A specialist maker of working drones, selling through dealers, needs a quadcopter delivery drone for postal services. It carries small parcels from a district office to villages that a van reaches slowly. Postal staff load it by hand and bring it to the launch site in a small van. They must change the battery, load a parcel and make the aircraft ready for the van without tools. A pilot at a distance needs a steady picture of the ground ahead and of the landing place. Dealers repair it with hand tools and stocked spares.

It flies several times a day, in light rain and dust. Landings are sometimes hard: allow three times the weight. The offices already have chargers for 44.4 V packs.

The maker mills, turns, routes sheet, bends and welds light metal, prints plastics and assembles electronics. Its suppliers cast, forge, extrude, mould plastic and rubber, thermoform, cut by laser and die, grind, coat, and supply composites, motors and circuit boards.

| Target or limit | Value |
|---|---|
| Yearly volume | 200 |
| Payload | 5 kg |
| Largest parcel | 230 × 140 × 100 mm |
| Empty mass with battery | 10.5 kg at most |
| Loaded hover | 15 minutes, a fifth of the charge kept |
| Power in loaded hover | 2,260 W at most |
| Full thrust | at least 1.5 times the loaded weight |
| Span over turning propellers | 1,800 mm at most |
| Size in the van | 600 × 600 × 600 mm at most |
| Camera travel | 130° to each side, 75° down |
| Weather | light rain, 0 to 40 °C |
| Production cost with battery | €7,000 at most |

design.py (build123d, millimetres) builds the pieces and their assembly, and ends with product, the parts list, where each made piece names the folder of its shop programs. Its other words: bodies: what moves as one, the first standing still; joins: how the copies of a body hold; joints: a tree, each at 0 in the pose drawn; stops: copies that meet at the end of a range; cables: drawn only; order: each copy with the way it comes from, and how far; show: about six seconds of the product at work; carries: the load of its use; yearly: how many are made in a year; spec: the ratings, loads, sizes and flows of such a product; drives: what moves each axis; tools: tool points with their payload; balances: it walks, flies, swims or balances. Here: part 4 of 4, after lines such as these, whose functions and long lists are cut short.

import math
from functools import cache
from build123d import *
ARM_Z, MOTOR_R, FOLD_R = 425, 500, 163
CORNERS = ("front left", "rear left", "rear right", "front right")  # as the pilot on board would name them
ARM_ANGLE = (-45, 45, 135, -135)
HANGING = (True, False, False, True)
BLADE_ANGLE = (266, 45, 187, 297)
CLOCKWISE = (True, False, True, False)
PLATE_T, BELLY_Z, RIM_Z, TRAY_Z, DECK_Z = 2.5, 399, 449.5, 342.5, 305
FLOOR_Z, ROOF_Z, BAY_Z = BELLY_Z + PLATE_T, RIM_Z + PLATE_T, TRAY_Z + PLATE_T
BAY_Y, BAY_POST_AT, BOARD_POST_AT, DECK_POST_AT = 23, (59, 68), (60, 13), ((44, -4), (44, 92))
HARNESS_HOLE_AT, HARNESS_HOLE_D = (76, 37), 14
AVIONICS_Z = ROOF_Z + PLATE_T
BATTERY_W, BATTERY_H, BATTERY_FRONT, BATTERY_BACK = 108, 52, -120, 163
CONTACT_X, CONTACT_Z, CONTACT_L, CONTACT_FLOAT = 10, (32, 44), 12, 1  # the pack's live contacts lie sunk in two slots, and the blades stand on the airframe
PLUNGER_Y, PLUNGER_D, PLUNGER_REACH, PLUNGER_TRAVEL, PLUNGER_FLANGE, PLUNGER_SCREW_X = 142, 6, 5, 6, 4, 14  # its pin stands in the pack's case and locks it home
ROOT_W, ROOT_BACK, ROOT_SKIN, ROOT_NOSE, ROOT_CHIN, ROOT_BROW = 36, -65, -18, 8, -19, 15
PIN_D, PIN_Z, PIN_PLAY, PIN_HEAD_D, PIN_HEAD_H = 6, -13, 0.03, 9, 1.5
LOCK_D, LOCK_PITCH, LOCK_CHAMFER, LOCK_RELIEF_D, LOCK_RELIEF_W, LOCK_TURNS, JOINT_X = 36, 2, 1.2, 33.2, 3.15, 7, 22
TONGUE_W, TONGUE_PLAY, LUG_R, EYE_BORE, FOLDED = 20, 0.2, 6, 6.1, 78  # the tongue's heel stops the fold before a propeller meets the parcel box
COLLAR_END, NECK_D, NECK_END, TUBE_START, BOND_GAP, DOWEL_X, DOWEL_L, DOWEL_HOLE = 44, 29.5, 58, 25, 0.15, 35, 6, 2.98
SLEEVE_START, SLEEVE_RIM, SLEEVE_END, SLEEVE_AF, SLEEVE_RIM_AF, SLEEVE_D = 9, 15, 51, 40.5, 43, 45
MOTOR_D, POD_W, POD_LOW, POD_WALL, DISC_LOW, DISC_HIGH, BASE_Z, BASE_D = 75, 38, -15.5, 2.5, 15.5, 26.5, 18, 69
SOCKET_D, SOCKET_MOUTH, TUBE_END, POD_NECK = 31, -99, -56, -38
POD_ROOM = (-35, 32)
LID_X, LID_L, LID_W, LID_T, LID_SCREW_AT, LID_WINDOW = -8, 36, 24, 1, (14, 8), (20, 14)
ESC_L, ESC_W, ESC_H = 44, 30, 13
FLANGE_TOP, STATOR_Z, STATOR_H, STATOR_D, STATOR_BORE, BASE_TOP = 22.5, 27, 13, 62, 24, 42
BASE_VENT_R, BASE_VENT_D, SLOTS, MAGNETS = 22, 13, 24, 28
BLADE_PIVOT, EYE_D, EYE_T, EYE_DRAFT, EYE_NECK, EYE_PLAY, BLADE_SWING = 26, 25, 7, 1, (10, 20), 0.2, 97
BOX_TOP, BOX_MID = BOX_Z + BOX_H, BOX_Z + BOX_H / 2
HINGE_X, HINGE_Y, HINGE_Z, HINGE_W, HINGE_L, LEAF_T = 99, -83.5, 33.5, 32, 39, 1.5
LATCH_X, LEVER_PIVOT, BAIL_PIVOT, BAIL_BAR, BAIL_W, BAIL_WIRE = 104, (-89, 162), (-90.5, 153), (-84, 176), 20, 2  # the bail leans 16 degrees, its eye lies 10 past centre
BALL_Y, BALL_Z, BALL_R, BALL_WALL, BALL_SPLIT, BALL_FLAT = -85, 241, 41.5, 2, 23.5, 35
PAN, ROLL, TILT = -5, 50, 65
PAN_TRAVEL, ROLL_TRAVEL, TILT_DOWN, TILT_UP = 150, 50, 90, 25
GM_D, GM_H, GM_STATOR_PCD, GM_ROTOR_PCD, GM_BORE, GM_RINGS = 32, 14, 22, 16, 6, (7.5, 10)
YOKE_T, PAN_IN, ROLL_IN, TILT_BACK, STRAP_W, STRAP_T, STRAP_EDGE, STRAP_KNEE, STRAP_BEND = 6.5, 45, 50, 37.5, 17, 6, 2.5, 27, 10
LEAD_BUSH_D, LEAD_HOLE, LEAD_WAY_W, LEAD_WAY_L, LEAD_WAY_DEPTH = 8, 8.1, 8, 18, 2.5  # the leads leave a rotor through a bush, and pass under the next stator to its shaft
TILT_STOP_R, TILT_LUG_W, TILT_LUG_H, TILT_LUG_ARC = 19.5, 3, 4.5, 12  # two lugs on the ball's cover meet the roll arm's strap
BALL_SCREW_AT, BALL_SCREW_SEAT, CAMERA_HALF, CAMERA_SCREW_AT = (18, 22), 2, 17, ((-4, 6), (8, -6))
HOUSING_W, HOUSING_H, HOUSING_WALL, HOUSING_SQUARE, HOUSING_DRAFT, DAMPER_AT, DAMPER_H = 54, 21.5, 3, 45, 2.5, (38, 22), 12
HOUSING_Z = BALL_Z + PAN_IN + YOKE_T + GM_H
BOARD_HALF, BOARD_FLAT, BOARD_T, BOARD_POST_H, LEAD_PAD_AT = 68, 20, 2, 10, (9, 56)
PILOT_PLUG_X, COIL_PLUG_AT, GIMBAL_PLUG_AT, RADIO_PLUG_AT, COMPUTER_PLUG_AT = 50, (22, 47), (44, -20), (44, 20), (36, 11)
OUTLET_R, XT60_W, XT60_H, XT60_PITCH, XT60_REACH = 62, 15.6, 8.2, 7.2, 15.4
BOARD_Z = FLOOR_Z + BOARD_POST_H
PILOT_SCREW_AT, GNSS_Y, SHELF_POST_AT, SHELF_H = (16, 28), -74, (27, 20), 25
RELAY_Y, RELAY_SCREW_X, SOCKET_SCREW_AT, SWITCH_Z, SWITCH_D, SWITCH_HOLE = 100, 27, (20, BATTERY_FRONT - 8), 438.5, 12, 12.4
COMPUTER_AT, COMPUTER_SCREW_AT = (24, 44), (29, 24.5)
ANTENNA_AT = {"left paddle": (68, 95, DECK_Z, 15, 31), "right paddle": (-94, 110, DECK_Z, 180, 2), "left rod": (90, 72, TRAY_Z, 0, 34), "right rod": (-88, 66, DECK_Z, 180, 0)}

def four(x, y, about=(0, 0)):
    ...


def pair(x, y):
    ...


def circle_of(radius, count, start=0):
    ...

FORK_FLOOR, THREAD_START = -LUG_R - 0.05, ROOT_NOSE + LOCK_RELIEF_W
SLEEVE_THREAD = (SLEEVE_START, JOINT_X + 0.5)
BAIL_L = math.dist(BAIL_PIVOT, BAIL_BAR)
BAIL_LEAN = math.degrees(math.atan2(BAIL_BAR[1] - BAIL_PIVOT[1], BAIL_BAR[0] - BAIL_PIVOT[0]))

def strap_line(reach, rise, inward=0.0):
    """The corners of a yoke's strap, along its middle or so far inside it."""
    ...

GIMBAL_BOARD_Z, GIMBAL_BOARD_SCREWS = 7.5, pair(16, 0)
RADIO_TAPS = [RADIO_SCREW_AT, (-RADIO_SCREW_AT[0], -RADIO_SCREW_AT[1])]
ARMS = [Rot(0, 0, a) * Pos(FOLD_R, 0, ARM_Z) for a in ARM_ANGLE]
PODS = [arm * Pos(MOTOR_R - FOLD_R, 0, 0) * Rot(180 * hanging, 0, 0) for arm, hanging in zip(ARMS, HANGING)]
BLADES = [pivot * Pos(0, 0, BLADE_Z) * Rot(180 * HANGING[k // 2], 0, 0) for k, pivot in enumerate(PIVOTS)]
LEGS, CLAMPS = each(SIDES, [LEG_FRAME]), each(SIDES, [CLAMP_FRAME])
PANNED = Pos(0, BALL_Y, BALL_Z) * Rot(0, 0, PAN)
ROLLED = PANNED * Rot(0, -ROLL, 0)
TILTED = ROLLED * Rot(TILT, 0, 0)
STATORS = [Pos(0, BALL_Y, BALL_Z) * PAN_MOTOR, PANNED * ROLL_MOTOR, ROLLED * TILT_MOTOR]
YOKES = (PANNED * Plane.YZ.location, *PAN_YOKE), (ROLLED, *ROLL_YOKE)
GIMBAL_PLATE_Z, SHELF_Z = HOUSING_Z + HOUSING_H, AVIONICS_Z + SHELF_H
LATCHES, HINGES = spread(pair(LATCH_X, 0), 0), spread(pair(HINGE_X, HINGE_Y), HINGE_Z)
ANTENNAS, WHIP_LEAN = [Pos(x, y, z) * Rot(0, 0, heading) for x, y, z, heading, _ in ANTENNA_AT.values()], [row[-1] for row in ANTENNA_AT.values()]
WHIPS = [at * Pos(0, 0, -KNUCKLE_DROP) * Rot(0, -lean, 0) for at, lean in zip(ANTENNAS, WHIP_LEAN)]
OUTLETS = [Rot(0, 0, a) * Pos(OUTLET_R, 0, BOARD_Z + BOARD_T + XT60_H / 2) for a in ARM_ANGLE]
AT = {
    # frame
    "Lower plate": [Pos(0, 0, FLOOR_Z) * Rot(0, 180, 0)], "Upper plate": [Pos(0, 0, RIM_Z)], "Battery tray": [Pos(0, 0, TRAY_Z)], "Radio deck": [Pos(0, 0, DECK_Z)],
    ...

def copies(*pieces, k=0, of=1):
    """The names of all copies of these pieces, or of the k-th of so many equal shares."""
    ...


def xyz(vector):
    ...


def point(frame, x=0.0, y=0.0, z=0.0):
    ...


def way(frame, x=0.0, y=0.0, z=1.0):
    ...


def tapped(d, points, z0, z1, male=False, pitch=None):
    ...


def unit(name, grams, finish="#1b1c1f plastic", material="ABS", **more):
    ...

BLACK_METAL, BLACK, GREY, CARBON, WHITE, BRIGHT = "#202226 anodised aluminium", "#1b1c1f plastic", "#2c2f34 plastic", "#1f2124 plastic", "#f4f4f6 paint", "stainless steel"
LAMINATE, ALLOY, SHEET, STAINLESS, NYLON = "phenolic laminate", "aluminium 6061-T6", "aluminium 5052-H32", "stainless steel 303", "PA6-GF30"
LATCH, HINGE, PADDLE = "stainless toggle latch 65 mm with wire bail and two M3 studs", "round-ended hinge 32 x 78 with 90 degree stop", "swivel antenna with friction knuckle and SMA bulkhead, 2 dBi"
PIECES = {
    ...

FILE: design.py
    "Battery socket": unit(f"blade socket for the battery, 2 male poles, 150 A, anti-spark, contacts floating {CONTACT_FLOAT} mm each way", 30, "yellow plastic", "PA6", threads=tapped(3, pair(*SOCKET_SCREW_AT), 0, -7)),
    "Contactor": unit("DC contactor 60 V 80 A (200 A for 30 s), coil 48 V 2 W (30 to 58 V) with suppressor", 110, threads=tapped(3, pair(RELAY_SCREW_X, 0), 0, 5)),
    "Arm socket": unit("XT60PW-F board connector, 60 A", 4, "yellow plastic", "PA6"), "Arm plug": unit("XT60-M cable plug, 60 A", 3.5, "yellow plastic", "PA6"),
    "Flight controller": unit("flight controller 5 V 3 W with triple IMU and barometer", 75, "orange plastic", threads=tapped(3, four(*PILOT_SCREW_AT), 0, 9.5)),
    "Satellite receiver": unit("RTK GNSS receiver with compass, 5 V 0.6 W", 48, threads=tapped(3, pair(15, 0), 0, 7)),
    "Mission computer": unit("conformal-coated single-board computer 15 V 8 W with heat sink and 5 V outlet", 85, "#1d6b4f plastic", "FR4", threads=tapped(2.5, four(*COMPUTER_SCREW_AT), 0, 6)),
    "Radio": unit("2.4 GHz video and data radio 12 V 6 W", 74, BLACK_METAL, ALLOY, threads=tapped(3, [(x, -y) for x, y in RADIO_TAPS], 0, 7)),
    "Modem": unit("LTE modem with remote ID beacon, 5 V 3 W", 45, BLACK_METAL, ALLOY, threads=tapped(3, [(x, -y) for x, y in RADIO_TAPS], 0, 7)),
    "Antenna base": unit(PADDLE, 6, threads=tapped(6.35, [(0, 0)], 0, PLATE_T + 6, True, 0.706)), "Paddle antenna": unit(PADDLE, 19), "Rod antenna": unit(PADDLE, 7),
    "Antenna nut": unit("SMA nut 1/4-36", 0.5, "brass", "brass C360", threads=tapped(6.35, [(0, 0)], 0, 2, pitch=0.706)),
}
for threaded, male, span in (("Arm root", True, (THREAD_START, JOINT_X)), ("Lock sleeve", False, SLEEVE_THREAD)):
    PIECES[threaded]["threads"] = [{"male": male, "d": LOCK_D, "pitch": LOCK_PITCH, "from": [span[0], 0, 0], "to": [span[1], 0, 0]}]

BODIES, JOINS, JOINTS, STOPS, DRIVES, CABLES = {"frame": ["Lower plate-1"]}, [], [], [], [], []
SLEEVE_TRAVEL = MOTOR_R - FOLD_R + SOCKET_MOUTH - SLEEVE_END
STOWED, DOOR_OPEN, LEVER_OPEN, BAIL_OPEN, SWIVEL = 80, 90, 150, 150, 90
WHIP_NAMES = list(ANTENNA_AT)


def hinge(name, on, moves, at, axis, **more):
    JOINTS.append({"name": name, "type": "hinge", "on": on, "moves": moves, "at": at, "axis": axis, **more})


def blades_of(k):
    hand = "Blade CW" if CLOCKWISE[k] else "Blade CCW"
    return copies(hand, k=CLOCKWISE[:k].count(CLOCKWISE[k]), of=2)


def stowed(k):
    """The sleeve screwed back, the hub across the arm, both blades folded along it, and a rear arm's paddle antenna hanging straight."""
    corner, turn = CORNERS[k], (ARM_ANGLE[k] + 90 - BLADE_ANGLE[k] + 180) % 360 - 180
    paddle = {} if HANGING[k] else {WHIP_NAMES[k - 1]: -WHIP_LEAN[k - 1]}
    return {f"{corner} lock.turn": 360 * LOCK_TURNS, f"{corner} lock.slide": LOCK_PITCH * LOCK_TURNS, f"{corner} rotor": turn, f"{corner} blade 1": STOWED, f"{corner} blade 2": -STOWED, **paddle}


def arm_joints(k):
    def own(*pieces):
        return copies(*pieces, k=k, of=4)

    corner, arm = CORNERS[k], ARMS[k]
    BODIES[f"{corner} arm"] = own("Arm knuckle", "Sleeve ring", "Arm tube", "Tube pin", "Motor pod", "Pod lid", "Lid screw", "Speed controller", "Lamp", "Pod clamp screw", "Pod key screw", "Motor screw",
                                  "Motor base", "Phase grommet", "Stator", "Bearing outer ring", "Wave spring")
    BODIES[f"{corner} sleeve"] = own("Lock sleeve")
    BODIES[f"{corner} bell"] = own("Bell cap", "Magnet ring", "Motor shaft", "Bearing inner ring", "Bearing spacer", "Bell shim", "Shaft washer", "Shaft screw", "Hub saddle", "Hub screw", "Hub plate", "Blade bush", "Blade shim", "Blade bolt")
    hinge(f"{corner} fold", "frame", f"{corner} arm", point(arm, z=PIN_Z), way(arm, 0, 1, 0), range=[0, FOLDED], after=stowed(k), holds_by=own("Lock sleeve", "Arm root"))
    # On the arm the sleeve only turns and slides, as far as the pod; its thread runs on the root.
    JOINTS.append({"name": f"{corner} lock", "type": "turn-slide", "on": f"{corner} arm", "moves": f"{corner} sleeve", "at": point(arm, JOINT_X), "axis": way(arm, 1, 0, 0), "range": [0, SLEEVE_TRAVEL],
                   "holds_by": own("Sleeve ring", "Lock sleeve")})
    STOPS.extend({"joint": f"{corner} lock.slide", "at": at, "between": own("Lock sleeve", other)} for at, other in ((0, "Arm knuckle"), (SLEEVE_TRAVEL, "Motor pod")))
    hinge(f"{corner} rotor", f"{corner} arm", f"{corner} bell", point(PODS[k], z=BASE_TOP), [0, 0, 1])
    STOPS.extend({"joint": f"{corner} fold", "at": angle, "between": own("Arm knuckle", "Arm root")} for angle in (0, FOLDED))
    # 160 rpm/V is 0.06 N m/A: 20 A give 1.2 N m, 34 A give 2; the controller stops at 5500 rpm.
    # Loaded hover takes 41 N a rotor, at 3950 rpm and 1.15 N m; 2 N m give 5200 rpm and 72 N, 1.75 times as much.
    DRIVES.append({"joint": f"{corner} rotor", "by": own("Stator", "Magnet ring"), "rated": 1.2, "peak": 2, "speed": 5500 * 6, "brake": False})
    for i, blade in enumerate(blades_of(k)):
        name = f"{corner} blade {i + 1}"
        BODIES[name] = [blade, own("Friction ring")[i]]
        hinge(name, f"{corner} bell", name, point(BLADES[2 * k + i]), [0, 0, 1], range=[-BLADE_SWING, BLADE_SWING], holds_by=[own("Friction ring")[i], *own("Hub saddle")])
    for first, second, how in (("Arm tube", "Arm knuckle", "glue"), ("Tube pin", "Arm knuckle", "press"), ("Fold buffer", "Arm root", "glue"), ("Motor pod", "Arm tube", "clamp"), ("Lamp", "Motor pod", "glue"),
                               ("Stator", "Motor base", "glue"), ("Motor shaft", "Bell cap", "press"), ("Magnet ring", "Bell cap", "glue"), ("Blade bush", "Hub saddle", "press"), ("Arm plug", "Arm socket", "press")):
        JOINS.extend([a, b, how] for a in own(first) for b in own(second))
    JOINS.extend([outer, *own("Motor base"), how] for outer, how in zip(own("Bearing outer ring"), ("glue", "press")))
    JOINS.append([*own("Arm socket"), "Power board-1", "solder"])


for index in range(4):
    arm_joints(index)

BODIES["pan arm"] = ["Pan arm-1", "Lead bush-1", "Gimbal rotor-1", "Gimbal stator-2", *copies("Yoke screw", k=0, of=2)]
BODIES["roll arm"] = ["Roll arm-1", "Lead bush-2", "Gimbal rotor-2", "Gimbal stator-3", *copies("Yoke screw", k=1, of=2)]
BODIES["camera ball"] = ["Gimbal rotor-3", *copies("Ball shell", "Ball cover", "Camera", "Camera window", "Camera screw", "Ball screw", "Rotor screw")]
hinge("camera pan", "frame", "pan arm", point(STATORS[0], z=GM_H / 2), [0, 0, 1], range=[-PAN_TRAVEL - PAN, PAN_TRAVEL - PAN])
hinge("camera roll", "pan arm", "roll arm", point(STATORS[1], z=GM_H / 2), way(PANNED, 0, -1, 0), range=[-ROLL_TRAVEL - ROLL, ROLL_TRAVEL - ROLL])
hinge("camera tilt", "roll arm", "camera ball", point(STATORS[2], z=GM_H / 2), way(ROLLED, 1, 0, 0), range=[-TILT_UP - TILT, TILT_DOWN - TILT])
DRIVES += [{"joint": f"camera {axis}", "by": copies("Gimbal stator", "Gimbal rotor", k=k, of=3), "rated": 0.05, "peak": 0.1, "speed": 90, "brake": False} for k, axis in enumerate(("pan", "roll", "tilt"))]

for index, (name, whip, at, lean) in enumerate(zip(WHIP_NAMES, copies("Paddle antenna", "Rod antenna"), WHIPS, WHIP_LEAN)):
    BODIES[name] = [whip]
    hinge(name, "frame", name, point(at), way(at, 0, -1, 0), range=[-lean, SWIVEL - lean], holds_by=[f"Antenna base-{index + 1}", whip])

BODIES["battery"], BODIES["plunger"] = ["Battery-1"], ["Plunger pin-1"]
JOINTS += [{"name": "plunger", "type": "slide", "on": "frame", "moves": "plunger", "at": [0, PLUNGER_Y, TRAY_Z], "axis": [0, 0, -1], "range": [0, PLUNGER_TRAVEL], "holds_by": ["Plunger body-1", "Plunger pin-1"]},
           {"name": "battery", "type": "slide", "on": "frame", "moves": "battery", "at": [0, BAY_Y, BAY_Z + BATTERY_H / 2], "axis": [0, 1, 0], "range": [0, BATTERY_BACK - BATTERY_FRONT], "comes_out": True,
            "after": {"plunger": PLUNGER_TRAVEL}, "holds_by": ["Plunger pin-1", "Battery-1"]}]
STOPS += [{"joint": "plunger", "at": end, "between": ["Plunger pin-1", "Plunger body-1"]} for end in (0, PLUNGER_TRAVEL)]
STOPS.append({"joint": "battery", "at": 0, "between": ["Battery-1", "Battery socket-1"]})

HANDS = ("left", "right")
UNLATCHED = {f"{hand} bail": BAIL_OPEN for hand in HANDS}
BODIES["door"] = copies("Door", "Door seal", "Hinge door leaf", "Latch base", "Latch nut", "Door rivet")
hinge("door", "frame", "door", [0, HINGE_Y, HINGE_Z], [1, 0, 0], range=[0, DOOR_OPEN], after=UNLATCHED, holds_by=["Latch bail-1", "Latch keeper-1"])
STOPS.append({"joint": "door", "at": DOOR_OPEN, "between": ["Hinge door leaf-1", "Hinge box leaf-1"]})
for index, hand in enumerate(HANDS):
    BODIES[f"{hand} lever"], BODIES[f"{hand} bail"] = copies("Latch lever", k=index, of=2), copies("Latch bail", k=index, of=2)
    hinge(f"{hand} lever", "door", f"{hand} lever", point(LATCHES[index], 0, *LEVER_PIVOT), [-1, 0, 0], range=[0, LEVER_OPEN], after={f"{hand} bail": BAIL_OPEN}, holds_by=copies("Latch bail", "Latch keeper", k=index, of=2))
    # The bail hangs slack in its eyes only while its lever is up; latched, it is taut
    hinge(f"{hand} bail", f"{hand} lever", f"{hand} bail", point(LATCHES[index], 0, *BAIL_PIVOT), [1, 0, 0], slack=True)
    leg = copies("Leg tube", k=index, of=2)[0]
    JOINS += [[name, leg, "clamp"] for name in copies("Leg socket", "Tee half", "Carrier clamp", k=index, of=2)]
    JOINS += [[name, f"Skid tube-{index + 1}", "press"] for name in copies("Foot", k=index, of=2)]
# The box's seams are TIG-stitched; the sealant between the stitches and under rivets and bolts isn't drawn
JOINS += [[name, "Box shell-1", "weld"] for name in copies("Box floor", "Box back", "Box frame")]
for rivets, leaves in (("Door rivet", "Hinge door leaf"), ("Box rivet", "Hinge box leaf")):
    JOINS += [[f"{rivets}-{k + 1}", f"{leaves}-{k // 3 + 1}", "stake"] for k in range(6)]
JOINS += [["Air scoop-1", "Canopy-1", "glue"], ["Vent membrane-1", "Air scoop-1", "glue"], ["Door seal-1", "Door-1", "glue"], ["Box liner-1", "Box floor-1", "glue"], ["Camera window-1", "Ball shell-1", "glue"]]
JOINS += [["Lead bush-1", "Pan arm-1", "glue"], ["Lead bush-2", "Roll arm-1", "glue"]]
JOINS += [[name, "Lower plate-1", "glue"] for name in copies("Battery cushion")]
JOINS += [[name, f"Leg brace-{k + 1}", "press"] for k in range(2) for name in copies("Brace nut", k=k, of=2)]
JOINS += [[name, plate_name, "press"] for nuts, plate_name in (("Press nut", "Upper plate-1"), ("Keeper nut", "Box shell-1")) for name in copies(nuts)]
JOINS += [[name, "Gimbal housing-1", "press"] for name in copies("Housing insert")]
JOINS += [[name, "Nose cover-1", "press"] for name in copies("Chin insert")]


# Supply rails
#   44.4 V, 51 A in loaded hover, 120 A peak: battery, blade socket, two twisted 8 AWG leads, power board. The leads lie low: 7 uT at the compass in hover.
#   Motor bus, 44.4 V: through the contactor; an XT60 and two 14 AWG leads (30 A peak) to each 60 A speed controller, three phase leads
#     to its stator, a twin lead to its lamp. As on other multirotors, these have no fuse; the battery's protection guards them.
#   Coil, 44.4 V, 45 mA: from the battery through a 2 A fuse of its own and the safety switch, which cuts the motors and leaves the rest running.
#     The switch first charges the motor bus through 47 ohms; the board closes the contactor a second later. No converter lies in this chain.
#   Five 100 V, 1 A converters behind an 87 V surge clamp, each with its own fuse, so that a fault on one rail leaves the others running:
#     5 V A and 5 V B, 0.7 A: the flight controller's two inputs; it feeds the satellite receiver.
#     15 V, 0.75 A: mission computer, which feeds the modem. 12 V, 0.5 A: radio.
#     12 V, 0.85 A peak: gimbal board, which drives the three gimbal motors, reads their encoders and feeds the camera.
#   Signals: flight controller to each speed controller (CAN, which also reports its current), to the receiver, the radio, the gimbal board and the computer;
#     battery and motor bus voltages to the flight controller; camera to radio; computer to modem and to radio; coax to four antennas.
def cable(d, colour, *runs):
    """runs: (body, frame, points); a point of six numbers carries its direction, the others follow their neighbours."""
    stations = [(body, Vector(point(frame, *p[:3])), p[3:] and Vector(way(frame, *p[3:]))) for body, frame, points in runs for p in points]
    through = []
    for k, (body, at, heading) in enumerate(stations):
        heading = heading or sum(((b[1] - a[1]).normalized() for a, b in zip(stations[max(k - 1, 0):], stations[max(k - 1, 0) + 1:k + 2])), Vector())
        through.append([body, xyz(at), xyz(heading.normalized())])
    CABLES.append({"d": d, "finish": f"{colour} rubber", "through": through})


def fixed(d, colour, *points):
    cable(d, colour, ("frame", Location(), points))


def coil(phase):
    """Three loose turns in an arm's tube: they pay out the 18 mm that folding draws. Over the fold the leads share a braided sleeve."""
    radius, start, pitch = 7, 80, 55
    return [(start + pitch * k / 4, y, z, pitch / (2 * math.pi), -z, y) for k, (y, z) in enumerate((circle_of(radius, 4, phase) * 4)[:13])]


PAD_Z, PILOT_Z = BOARD_Z + BOARD_T, AVIONICS_Z + DAMPER_H + 6
EAST, WEST, NORTH, SOUTH, RISE, FALL = (1, 0, 0), (-1, 0, 0), (0, 1, 0), (0, -1, 0), (0, 0, 1), (0, 0, -1)
for index, (corner, arm, pod) in enumerate(zip(CORNERS, ARMS, PODS)):
    body, sx, sy, up = f"{corner} arm", math.copysign(1, arm.position.X), math.copysign(1, arm.position.Y), -1 if HANGING[index] else 1
    esc_back, esc_top = LID_X - ESC_L / 2, POD_LOW + POD_WALL + ESC_H
    for side, colour in ((1, "red"), (-1, "black")):
        cable(3.6, colour, ("frame", OUTLETS[index], [(9, side * XT60_PITCH / 2, 0, *EAST)]),
              ("frame", arm, [(ROOT_BACK, side * 2.2, -2, *EAST), (-58, side * 2.2, -2, *EAST), (-42, side * 7, -2, *EAST), (-26, side * 2.2, -2, *EAST), (-10, side * 2.2, -2, *EAST)]),
              (body, arm, [(JOINT_X, side * 2.6, -2, *EAST), (NECK_END, side * 4.5, -2, *EAST), *coil(-90 + 60 * side)]),
              (body, pod, [(TUBE_END, up * side * 4.5, -2 * up, *EAST), (esc_back, up * side * 4.5, -4, *EAST)]))
    cable(2.4, "white", ("frame", Location(), [(sx * 23, sy * 14, PILOT_Z, sx, 0, 0), (sx * 42, sy * 22, ROOF_Z + 3, 0.2 * sx, 0.3 * sy, -1)]),
          ("frame", arm, [(-88, 0, 6, 1, 0, -0.3), (ROOT_BACK, 0, 3, *EAST), (-58, 0, 3, *EAST), (-42, 0, 8, *EAST), (-26, 0, 3, *EAST), (-10, 0, 3, *EAST)]),
          (body, arm, [(JOINT_X, 1.5, 3, *EAST), (NECK_END, 0, 5, *EAST), *coil(90)]), (body, pod, [(TUBE_END - 8, 0, 4 * up, *EAST), (esc_back, 0, -3, *EAST)]))
    for y in (-3, 0, 3):
        cable(2.6, "black", (body, pod, [(-BASE_VENT_R, y, esc_top, *RISE), (-BASE_VENT_R, y, STATOR_Z - 1.8, *RISE)]))
    cable(1.6, "black", (body, pod, [(LID_X + ESC_L / 2, 0, -6, *EAST), (POD_ROOM[1] - 2, 0, -4, *EAST)]))
for side, colour in ((1, "red"), (-1, "black")):
    x, y = side * LEAD_PAD_AT[0], LEAD_PAD_AT[1]
    rise, level = SOCKET_SCREW_AT[1], PAD_Z + 5.5
    fixed(6.2, colour, (-side * 3.3, rise, BELLY_Z, *RISE), (-side * 3.3, rise + 5.9, level - 5.9, 0, 1, 1), (-side * 3.3, rise + 20, level, *NORTH), (-side * 2.3, rise + 30, level + 2.3 * side, 0.2 * side, 1, 0.2 * side),
          (side * 2.3, rise + 46, level + 2.3 * side, 0.25 * side, 1, -0.15 * side), (x, -y, PAD_Z + 3.1, 0.1 * side, 1, -0.1))
    fixed(6.2, "red", (x, y, PAD_Z, *RISE), (x, y + 5.6, PAD_Z + 13.4, 0, 1, 1), (x, y + 19, PAD_Z + 19, *NORTH), (side * 10, RELAY_Y - 12.5, PAD_Z + 19, *NORTH))
    fixed(3, "black", (side * PILOT_PLUG_X, 0, PAD_Z, *RISE), (side * PILOT_PLUG_X, 0, ROOF_Z, *RISE), (side * 34, 0, PILOT_Z, -side, 0, 0), (side * 23, 0, PILOT_Z, -side, 0, 0))
for index, (ax, ay, az, *_) in enumerate(ANTENNA_AT.values()):
    side, k, top = math.copysign(1, ax), index // 2, az + PLATE_T + 6
    start = [(side * (14 + 8 * k), y, z, *heading) for y, z, heading in ((63, DECK_Z - 8, NORTH), (78 - 3 * k, DECK_Z - 8, NORTH), (88 - 3 * k, DECK_Z + 2, RISE))] + [(side * 44, 103 - 22 * k, DECK_Z + 22, side, 0, 0)]
    over = [(side * (abs(ax) - 9), ay + 4, top + 13.5, side, -0.6, 0)] if az == DECK_Z else [(ax - 14, ay + 22, az - 6, 0.4, 0.2, 1), (ax - 4, ay + 10, top + 12, 0.3, -1, 0.1)]
    fixed(1.8, "grey", *start, *over, (ax, ay, top, *FALL))
fixed(3, "black", (0, -36, PILOT_Z + 6), (0, GNSS_Y + 29, SHELF_Z + PLATE_T + 3))
for off, colour in ((1, "red"), (-1, "black")):
    fixed(1.8, "red", (COIL_PLUG_AT[0] + off, COIL_PLUG_AT[1] + off, PAD_Z, *RISE), (28 + off, 70, 440, *NORTH), (24 + off, 110, 441, *NORTH), (2 * off, 143.6, SWITCH_Z, *NORTH))
    fixed(1.8, colour, (-20, RELAY_Y + 4 * off, 420, *WEST), (-32 - off, 84, 424, *SOUTH), (-28 - off, 60, 428, *SOUTH), (-COIL_PLUG_AT[0] - off, COIL_PLUG_AT[1] + off, PAD_Z, *FALL))
HX, HY = HARNESS_HOLE_AT
fixed(3.5, "black", (*GIMBAL_PLUG_AT, PAD_Z, *RISE), (58, -28, 430, 1, -0.4, 0), (HX, -HY, 410, *FALL), (HX, -HY, 392, *FALL), (78, -46, 356, 0, -0.4, -1), (56, -78, 327, -1, -0.4, -0.4), (HOUSING_W / 2, BALL_Y, 319, -1, 0, -0.3), (20, BALL_Y, 317, -1, 0, -0.3))
fixed(3.5, "black", (-20, BALL_Y, 317, -1, 0, 0.3), (-HOUSING_W / 2, BALL_Y, 319, -1, 0, 0.3), (-62, -78, 318, -1, 0.4, -0.3), (-84, -44, 300, *NORTH), (-50, 6, 288, 1, 0.3, 0), (0, 8, 292, *EAST), (20, 25, 294, *NORTH))
fixed(3, "black", (*RADIO_PLUG_AT, PAD_Z, *RISE), (58, 28, 430, 1, 0.4, 0), (HX + 2, HY, 410, *FALL), (HX + 2, HY, 392, *FALL), (88, 36, 330, *FALL), (86, 38, 304, *FALL), (64, 44, 292, *WEST))
fixed(3, "black", (*COMPUTER_PLUG_AT, PAD_Z, *RISE), (56, 22, 433, 1, 0.6, 0), (HX - 2, HY, 408, *FALL), (HX - 2, HY, 392, *FALL), (67, 44, DECK_Z + PLATE_T + 20, *FALL))
fixed(3, "black", (-23, 24, PILOT_Z, *WEST), (-52, 26, AVIONICS_Z, -0.7, 0.2, -1), (-HX, HY, 410, *FALL), (-HX, HY, 392, *FALL), (-70, 40, 334, 0.4, 0, -1), (-45, 44, 317, *EAST), (-9, 44, DECK_Z + PLATE_T + 7, *EAST))
fixed(2.4, "black", (23, 24, PILOT_Z, *EAST), (52, 28, AVIONICS_Z, 0.7, 0.3, -1), (HX, HY + 3.2, 410, *FALL), (HX, HY + 3.2, 392, *FALL), (92, 41, 330, *FALL), (91, 43, 304, *FALL), (64, 52, 290, *WEST))
fixed(2.4, "black", (-23, -24, PILOT_Z, *WEST), (-52, -26, AVIONICS_Z, -0.7, -0.2, -1), (-HX, -HY, 410, *FALL), (-HX, -HY, 392, *FALL), (-78, -48, 356, 0, -0.4, -1), (-56, -82, 327, 1, -0.3, -0.3),
      (-HOUSING_W / 2, BALL_Y - 3.2, 321, 1, 0, -0.3), (-20, BALL_Y - 3.2, 317, 1, 0, -0.6))
fixed(1.6, "grey", (6, 16, DECK_Z + PLATE_T + 7, *SOUTH), (4, 3, DECK_Z + 2, *FALL), (0, 8, 276, 0, 0.2, -1), (0, 42, 253, *NORTH), (14, 76, 264, 0.6, 0.5, 0.6), (40, 76, 286, 0.5, -0.6, 0.4), (44, 63, 290, *SOUTH))
fixed(1.6, "black", (-2, 16, DECK_Z + PLATE_T + 7, *SOUTH), (-12, 2, DECK_Z + 2, *FALL), (-24, 25, DECK_Z - 9, *NORTH))
# Gimbal leads run through the hollow shafts and along the two arms: a power and a signal lead each for the roll motor, the tilt motor and the camera.
CENTRED, BOARD_TOP = Pos(0, BALL_Y, BALL_Z), HOUSING_Z - BALL_Z + GIMBAL_BOARD_Z
for side in (1, -1):
    cable(1.1, "black", ("frame", CENTRED, [(0, 4.5 * side, BOARD_TOP, *FALL), (0, 2.2 * side, HOUSING_Z - BALL_Z + 2.5, *FALL), (0, 2.4 * side, HOUSING_Z - BALL_Z - 2, *FALL)]))


def along_yoke(reach, rise, off):
    """A lead's way from a rotor's shaft, along the inside of the strap, and under the next stator into its shaft."""
    (x, _), knee, elbow, (_, y) = strap_line(reach, rise, STRAP_T / 2 + 0.9)
    way_x, slant = reach + LEAD_WAY_DEPTH / 2, (1, -1, 0)
    return [(0, rise + 3, off, *SOUTH), (5, rise - 1.2, off, *EAST), (elbow[0] - 3, y, off, *EAST), (elbow[0] + 3, y - 3, off, *slant), (x - 3, knee[1] + 3, off, *slant), (x, knee[1] - 3, off, *SOUTH),
            (way_x, GM_D / 2 + 1, off, *SOUTH), (way_x, 4, off, *SOUTH), (reach - 2, 0, off, *WEST)]


for index, off in enumerate((-2.3, 2.3, -1.4, 1.4, -0.5, 0.5)):
    runs = [("frame", CENTRED, [(off, 0, BOARD_TOP, *FALL), (off, 0, PAN_IN + 14, *FALL)]), *((body, frame, along_yoke(*sizes, off)) for body, (frame, *sizes) in zip(("pan arm", "roll arm"), YOKES)),
            ("camera ball", TILTED, [(CAMERA_HALF, 0, off, *WEST)])]
    cable(0.9, "black", *runs[:2 + index // 2])


# ---------------------------------------------------------------- order of assembly
def put(names, heading=RISE, travel=60):
    return [{"put": [names] if isinstance(names, str) else list(names), "from": list(heading), "travel": travel}]


def drive(*pieces, k=0, of=1, travel=40, back=1):
    """Steps for pieces that go in along their own z: those that point the same way share a step."""
    steps = []
    for piece in pieces:
        ways = {}
        for name in copies(piece, k=k, of=of):
            ways.setdefault(tuple(v + 0.0 for v in way(AT[piece][int(name.rpartition("-")[2]) - 1], z=back)), []).append(name)
        steps += [step for heading, names in ways.items() for step in put(names, heading, travel)]
    return steps


def first(*names):
    return [{"put": list(names)}]


def group(name, steps):
    return [{"group": name, "steps": steps}]


def arm_steps(k):
    def own(*pieces):
        return copies(*pieces, k=k, of=4)

    def along(*pieces, **how):
        return drive(*pieces, k=k, of=4, **how)

    corner, out, top, under = CORNERS[k], way(ARMS[k], 1, 0, 0), way(PODS[k]), way(PODS[k], z=-1)
    lower, upper = zip(own("Bearing outer ring"), own("Bearing inner ring"))
    bell = first(*own("Bell cap")) + put(own("Magnet ring"), under) + along("Motor shaft") + put(own("Bell shim"), under)
    motor = (first(*own("Motor base")) + put(upper, top) + put(own("Bearing spacer"), under) + put(own("Wave spring"), under) + put(lower, under) + put(own("Phase grommet"), under) + along("Stator") + put(f"@{corner} bell", top)
             + put(own("Shaft washer"), under) + along("Shaft screw"))
    # The speed controller's leads and their plugs are threaded through the pod's socket, the tube, the knuckle and the root as each goes on.
    pod = (first(*own("Motor pod")) + [{"put": own("Lamp"), "path": [way(PODS[k], -12, 0, 0), way(PODS[k], z=50)]}] + along("Speed controller") + put(own("Pod lid"), under) + along("Lid screw")
           + put(f"@{corner} motor", top) + along("Motor screw"))
    arm = (first(*own("Arm knuckle")) + put(own("Sleeve ring"), out) + put(own("Arm tube"), out) + along("Tube pin") + put(own("Lock sleeve"), out, 300) + put(f"@{corner} pod", out) + along("Pod key screw", "Pod clamp screw"))
    return group(f"{corner} bell", bell) + group(f"{corner} motor", motor) + group(f"{corner} pod", pod) + group(f"{corner} arm", arm) + put(f"@{corner} arm", out) + along("Fold pin", "Pin screw")


def propeller_steps(k):
    def along(*pieces):
        return drive(*pieces, k=k, of=4)

    # Blades are paired to 0.1 g, and each bell and each finished propeller is balanced to G 6.3, since the arms ring near the rotors' speed; the trimming isn't drawn
    name = f"{CORNERS[k]} propeller"
    steps = first(*copies("Hub saddle", k=k, of=4)) + drive("Blade bush", k=k, of=4, back=-1)
    for blade, cord in zip(blades_of(k), copies("Friction ring", k=k, of=4)):
        steps += group(f"{blade} with ring", first(blade) + put(cord, way(PODS[k], z=-1))) + put(f"@{blade} with ring", way(PODS[k]))
    steps += along("Blade shim", "Hub plate", "Blade bolt")
    return group(name, steps) + put(f"@{name}", way(PODS[k])) + along("Hub screw")


CARRIER_STEPS = first("Carrier bar-1") + [step for k in range(4) for step in put(f"Carrier clamp-{k + 1}", EAST if k < 2 else WEST)]


def leg_steps(k):
    def own(*pieces):
        return copies(*pieces, k=k, of=2)

    leg, (outer, inner), (fore, aft) = LEGS[k], own("Tee half"), own("Foot")
    steps = (first(inner) + put(own("Skid tube"), way(leg, 1, 0, 0)) + put(own("Leg tube"), way(leg, 1, 0, 0)) + put(outer, way(leg, 1, 0, 0))
             + drive("Tee screw", "Skid bolt", "Leg bolt", "Tee nut", k=k, of=2) + drive("Foot", k=k, of=2, back=-1))
    carrier = group("carrier", CARRIER_STEPS) if k == 0 else []
    steps += put("@carrier", way(leg), 240) if k == 0 else []
    return carrier + group(f"{HANDS[k]} leg", steps) + put(f"@{HANDS[k]} leg", way(leg, z=-1), 60 + 200 * k) + drive("Leg clamp screw", k=k, of=2)


def yoke_screws(k):
    return drive("Yoke screw", k=k, of=4, travel=12)


def gimbal_motor(k, heading):
    return put(copies("Gimbal stator", "Gimbal rotor", k=k, of=3), heading, 20)


def antenna_steps(level):
    whips = copies("Paddle antenna", "Rod antenna")
    return [step for k, at in enumerate(ANTENNAS) if at.position.Z == level for step in put([f"Antenna base-{k + 1}", whips[k]], FALL) + put(f"Antenna nut-{k + 1}")]


BALL_STEPS = (first("Ball cover-1") + gimbal_motor(2, way(TILTED, 1, 0, 0)) + drive("Rotor screw", travel=12) + put("Camera-1", way(TILTED, -1, 0, 0)) + drive("Camera screw")
              + put("Ball shell-1", way(TILTED, -1, 0, 0), 70) + drive("Ball screw", "Camera window"))
GIMBAL_STEPS = (first("Roll arm-1") + put("Lead bush-2", way(ROLLED, 0, 1, 0), 20) + gimbal_motor(1, way(ROLLED, 0, 1, 0)) + yoke_screws(3) + put("Pan arm-1", way(PANNED, 0, 1, 0), 100) + yoke_screws(0)
                + put("Lead bush-1", RISE, 20) + gimbal_motor(0, RISE) + yoke_screws(1) + [{"put": ["@ball"], "path": [way(ROLLED, -TILT_LUG_H, 0, 0), way(PANNED, 0, -100, 0)]}] + yoke_screws(2)
                + put("Gimbal housing-1") + drive("Stator screw", travel=12) + drive("Housing insert", "Gimbal board", "Gimbal board screw", "Gimbal plate", "Housing screw", "Gimbal damper", "Damper nut"))
DECK_STEPS = (first("Radio deck-1") + put(copies("Radio", "Modem"), FALL) + drive("Radio screw") + put("Mission computer-1") + drive("Computer screw")
              + antenna_steps(DECK_Z))
AVIONICS_STEPS = first("Avionics plate-1") + put("@pilot") + drive("Shelf post", "Roof screw") + put("@receiver") + drive("Shelf screw")

DOOR_STEPS = (first("Door-1") + put("Door seal-1", NORTH) + [step for k in range(2) for step in put(copies("Latch base", "Latch lever", "Latch bail", k=k, of=2), SOUTH) + put(copies("Hinge box leaf", "Hinge door leaf", k=k, of=2), SOUTH)]
              + drive("Door rivet", "Latch nut"))
ORDER = [
    *first("Lower plate-1"), *drive("Battery cushion", "Arm root", "Lower root screw", "Fold buffer"),
    *(step for k, hand in enumerate(HANDS) for step in group(f"{hand} brace", first(f"Leg brace-{k + 1}") + drive("Brace nut", k=k, of=2, travel=10)) + put(f"@{hand} brace")),
    *put(copies("Leg socket"), FALL), *drive("Leg socket screw", "Frame post", "Lower post screw", "Belly screw", "Contactor", "Contactor screw"),
    *put("Battery socket-1", FALL), *drive("Battery socket screw"), *put(copies("Bay post"), FALL), *drive("Bay screw", "Board post", "Board post screw", "Harness grommet"),
    *group("roof", first("Upper plate-1") + drive("Press nut")), *put("@roof"), *drive("Upper root screw", "Upper post screw", "Brace screw"),
    *group("board", first("Power board-1") + drive("Arm socket")), *put("@board"), *drive("Board screw"),
    *put("Side panel-1", EAST), *put("Side panel-2", WEST), *drive("Panel screw", travel=60), *drive("Panel nut"),
    *group("nose", first("Nose cover-1") + drive("Chin insert")), *put("@nose", SOUTH, 90),
    *group("tail", first("Tail cover-1") + drive("Safety switch", "Switch nut")), *put("@tail", NORTH, 90), *drive("Canopy lug"), *drive("Cheek screw", travel=110),
    *put(copies("Bay wall"), FALL), *group("ball", BALL_STEPS), *group("gimbal", GIMBAL_STEPS), *group("deck", DECK_STEPS),
    *group("tray", first("Battery tray-1") + put(copies("Deck post"), FALL) + put("@gimbal", FALL) + drive("Sunk screw") + put(copies("Plunger body", "Plunger pin"), FALL) + drive("Plunger screw", "Plunger nut")
           + antenna_steps(TRAY_Z)), *put("@tray", FALL), *drive("Tray screw", "Chin screw", travel=12),
    {"put": ["@deck"], "path": [[0, 0, -26], [0, 160, 0]]}, *drive("Deck screw"),
    *(step for k in range(4) for step in arm_steps(k)),
    *({"put": [f"Arm plug-{k + 1}"], "path": [way(outlet, 9, 0, 0), [0, 0, 20], way(outlet, -24, 0, 0), [0, 0, 40]]} for k, outlet in enumerate(OUTLETS)),
    *group("pilot", first("Flight controller-1") + drive("Controller damper")), *group("receiver", first("Receiver shelf-1") + drive("Satellite receiver", "Receiver screw")),
    *group("avionics", AVIONICS_STEPS), *put("@avionics"), *drive("Avionics screw"),
    *leg_steps(0), *leg_steps(1), *drive("Ear screw", "Bar screw", "Carrier nut"),
    *group("box", first("Box shell-1") + drive("Keeper nut") + put("Box floor-1", FALL) + put("Box back-1", NORTH) + put("Box frame-1", SOUTH)), *put("@box", SOUTH, 220), *drive("Crush sleeve", "Box bolt"),
    *({"put": copies(piece), "path": [[0, 0, lift], [0, -220, 0]]} for piece, lift in (("Box doubler", -30), ("Box nut", -30), ("Box liner", 30))),
    # The door hangs open while its hinges are riveted to the floor, and the keepers go on under loose bails
    *group("door", DOOR_STEPS), *put("@door", SOUTH), *drive("Box rivet"), *put(copies("Latch keeper"), SOUTH), *drive("Keeper screw"),
    {**put("Battery-1", NORTH, 300)[0], "aside": {"Plunger pin-1": [0, 0, -PLUNGER_TRAVEL]}},
    *group("canopy", first("Canopy-1") + put("Air scoop-1", FALL) + drive("Vent membrane")), *put("@canopy", RISE, 90), *drive("Canopy screw"), *(step for k in range(4) for step in propeller_steps(k)),
]


def spin(turns):
    return {f"{corner} rotor": 360 * turns * (-1 if clockwise else 1) for corner, clockwise in zip(CORNERS, CLOCKWISE)}


def packed(turns):
    """All four arms made ready to fold, after so many turns of the rotors."""
    return {joint: value + spin(turns).get(joint, 0) for k in range(4) for joint, value in stowed(k).items()}


def latches(lever, bail=None):
    """Both levers at an angle; unless it is swung away, each bail leans so that its bar stays over the keeper."""
    y = point(Pos(0, *LEVER_PIVOT) * Rot(-lever, 0, 0), 0, BAIL_PIVOT[0] - LEVER_PIVOT[0], BAIL_PIVOT[1] - LEVER_PIVOT[1])[1]
    leaning = lever + math.degrees(math.acos((BAIL_BAR[0] + (lever / 65) ** 3 - y) / BAIL_L)) - BAIL_LEAN
    return {f"{hand} {joint}": round(angle, 1) for hand in HANDS for joint, angle in (("lever", lever), ("bail", leaning if bail is None else bail))}


product = {
    "name": "Postal delivery quadcopter", "yearly": 200, "pieces": PIECES, "bodies": BODIES, "joins": JOINS, "joints": JOINTS, "stops": STOPS, "drives": DRIVES, "cables": CABLES, "order": ORDER, "balances": True,
    "tools": [{"on": "Box floor-1", "at": [0, 0, BOX_MID], "payload_kg": 5}],
    "carries": [{"on": ["Box liner-1"], "newtons": 50}],
    "show": [
        {"move": {**spin(2), "camera roll": -ROLL, "camera tilt": -TILT, "camera pan": -PAN}, "seconds": 1, "steady": True},
        {"move": {**spin(5), "camera pan": 70, "camera tilt": 20}, "seconds": 1, "steady": True},
        {"move": {**spin(7), "camera pan": -PAN, "camera tilt": -TILT}, "seconds": 0.9, "steady": True},
        *({"move": latches(lever), "seconds": 0.1, "steady": True} for lever in (30, 60, 90, 130)),
        {"move": latches(130, 200), "seconds": 0.2}, {"move": latches(0, BAIL_OPEN), "seconds": 0.3}, {"move": {"door": DOOR_OPEN}, "seconds": 0.9},
        {"move": packed(7), "seconds": 0.8}, {"move": {f"{corner} fold": 60 for corner in CORNERS}, "seconds": 1},
    ],
    "spec": {"grams": 10500, "volts": 44.4, "watts": 2260, "run_hours": 0.25,
             "loads": [{"on": f"Motor base-{k + 1}", "newtons": 72, "way": [0, 0, 1], "at": point(PODS[k], z=BASE_TOP)} for k in range(2)]},
}
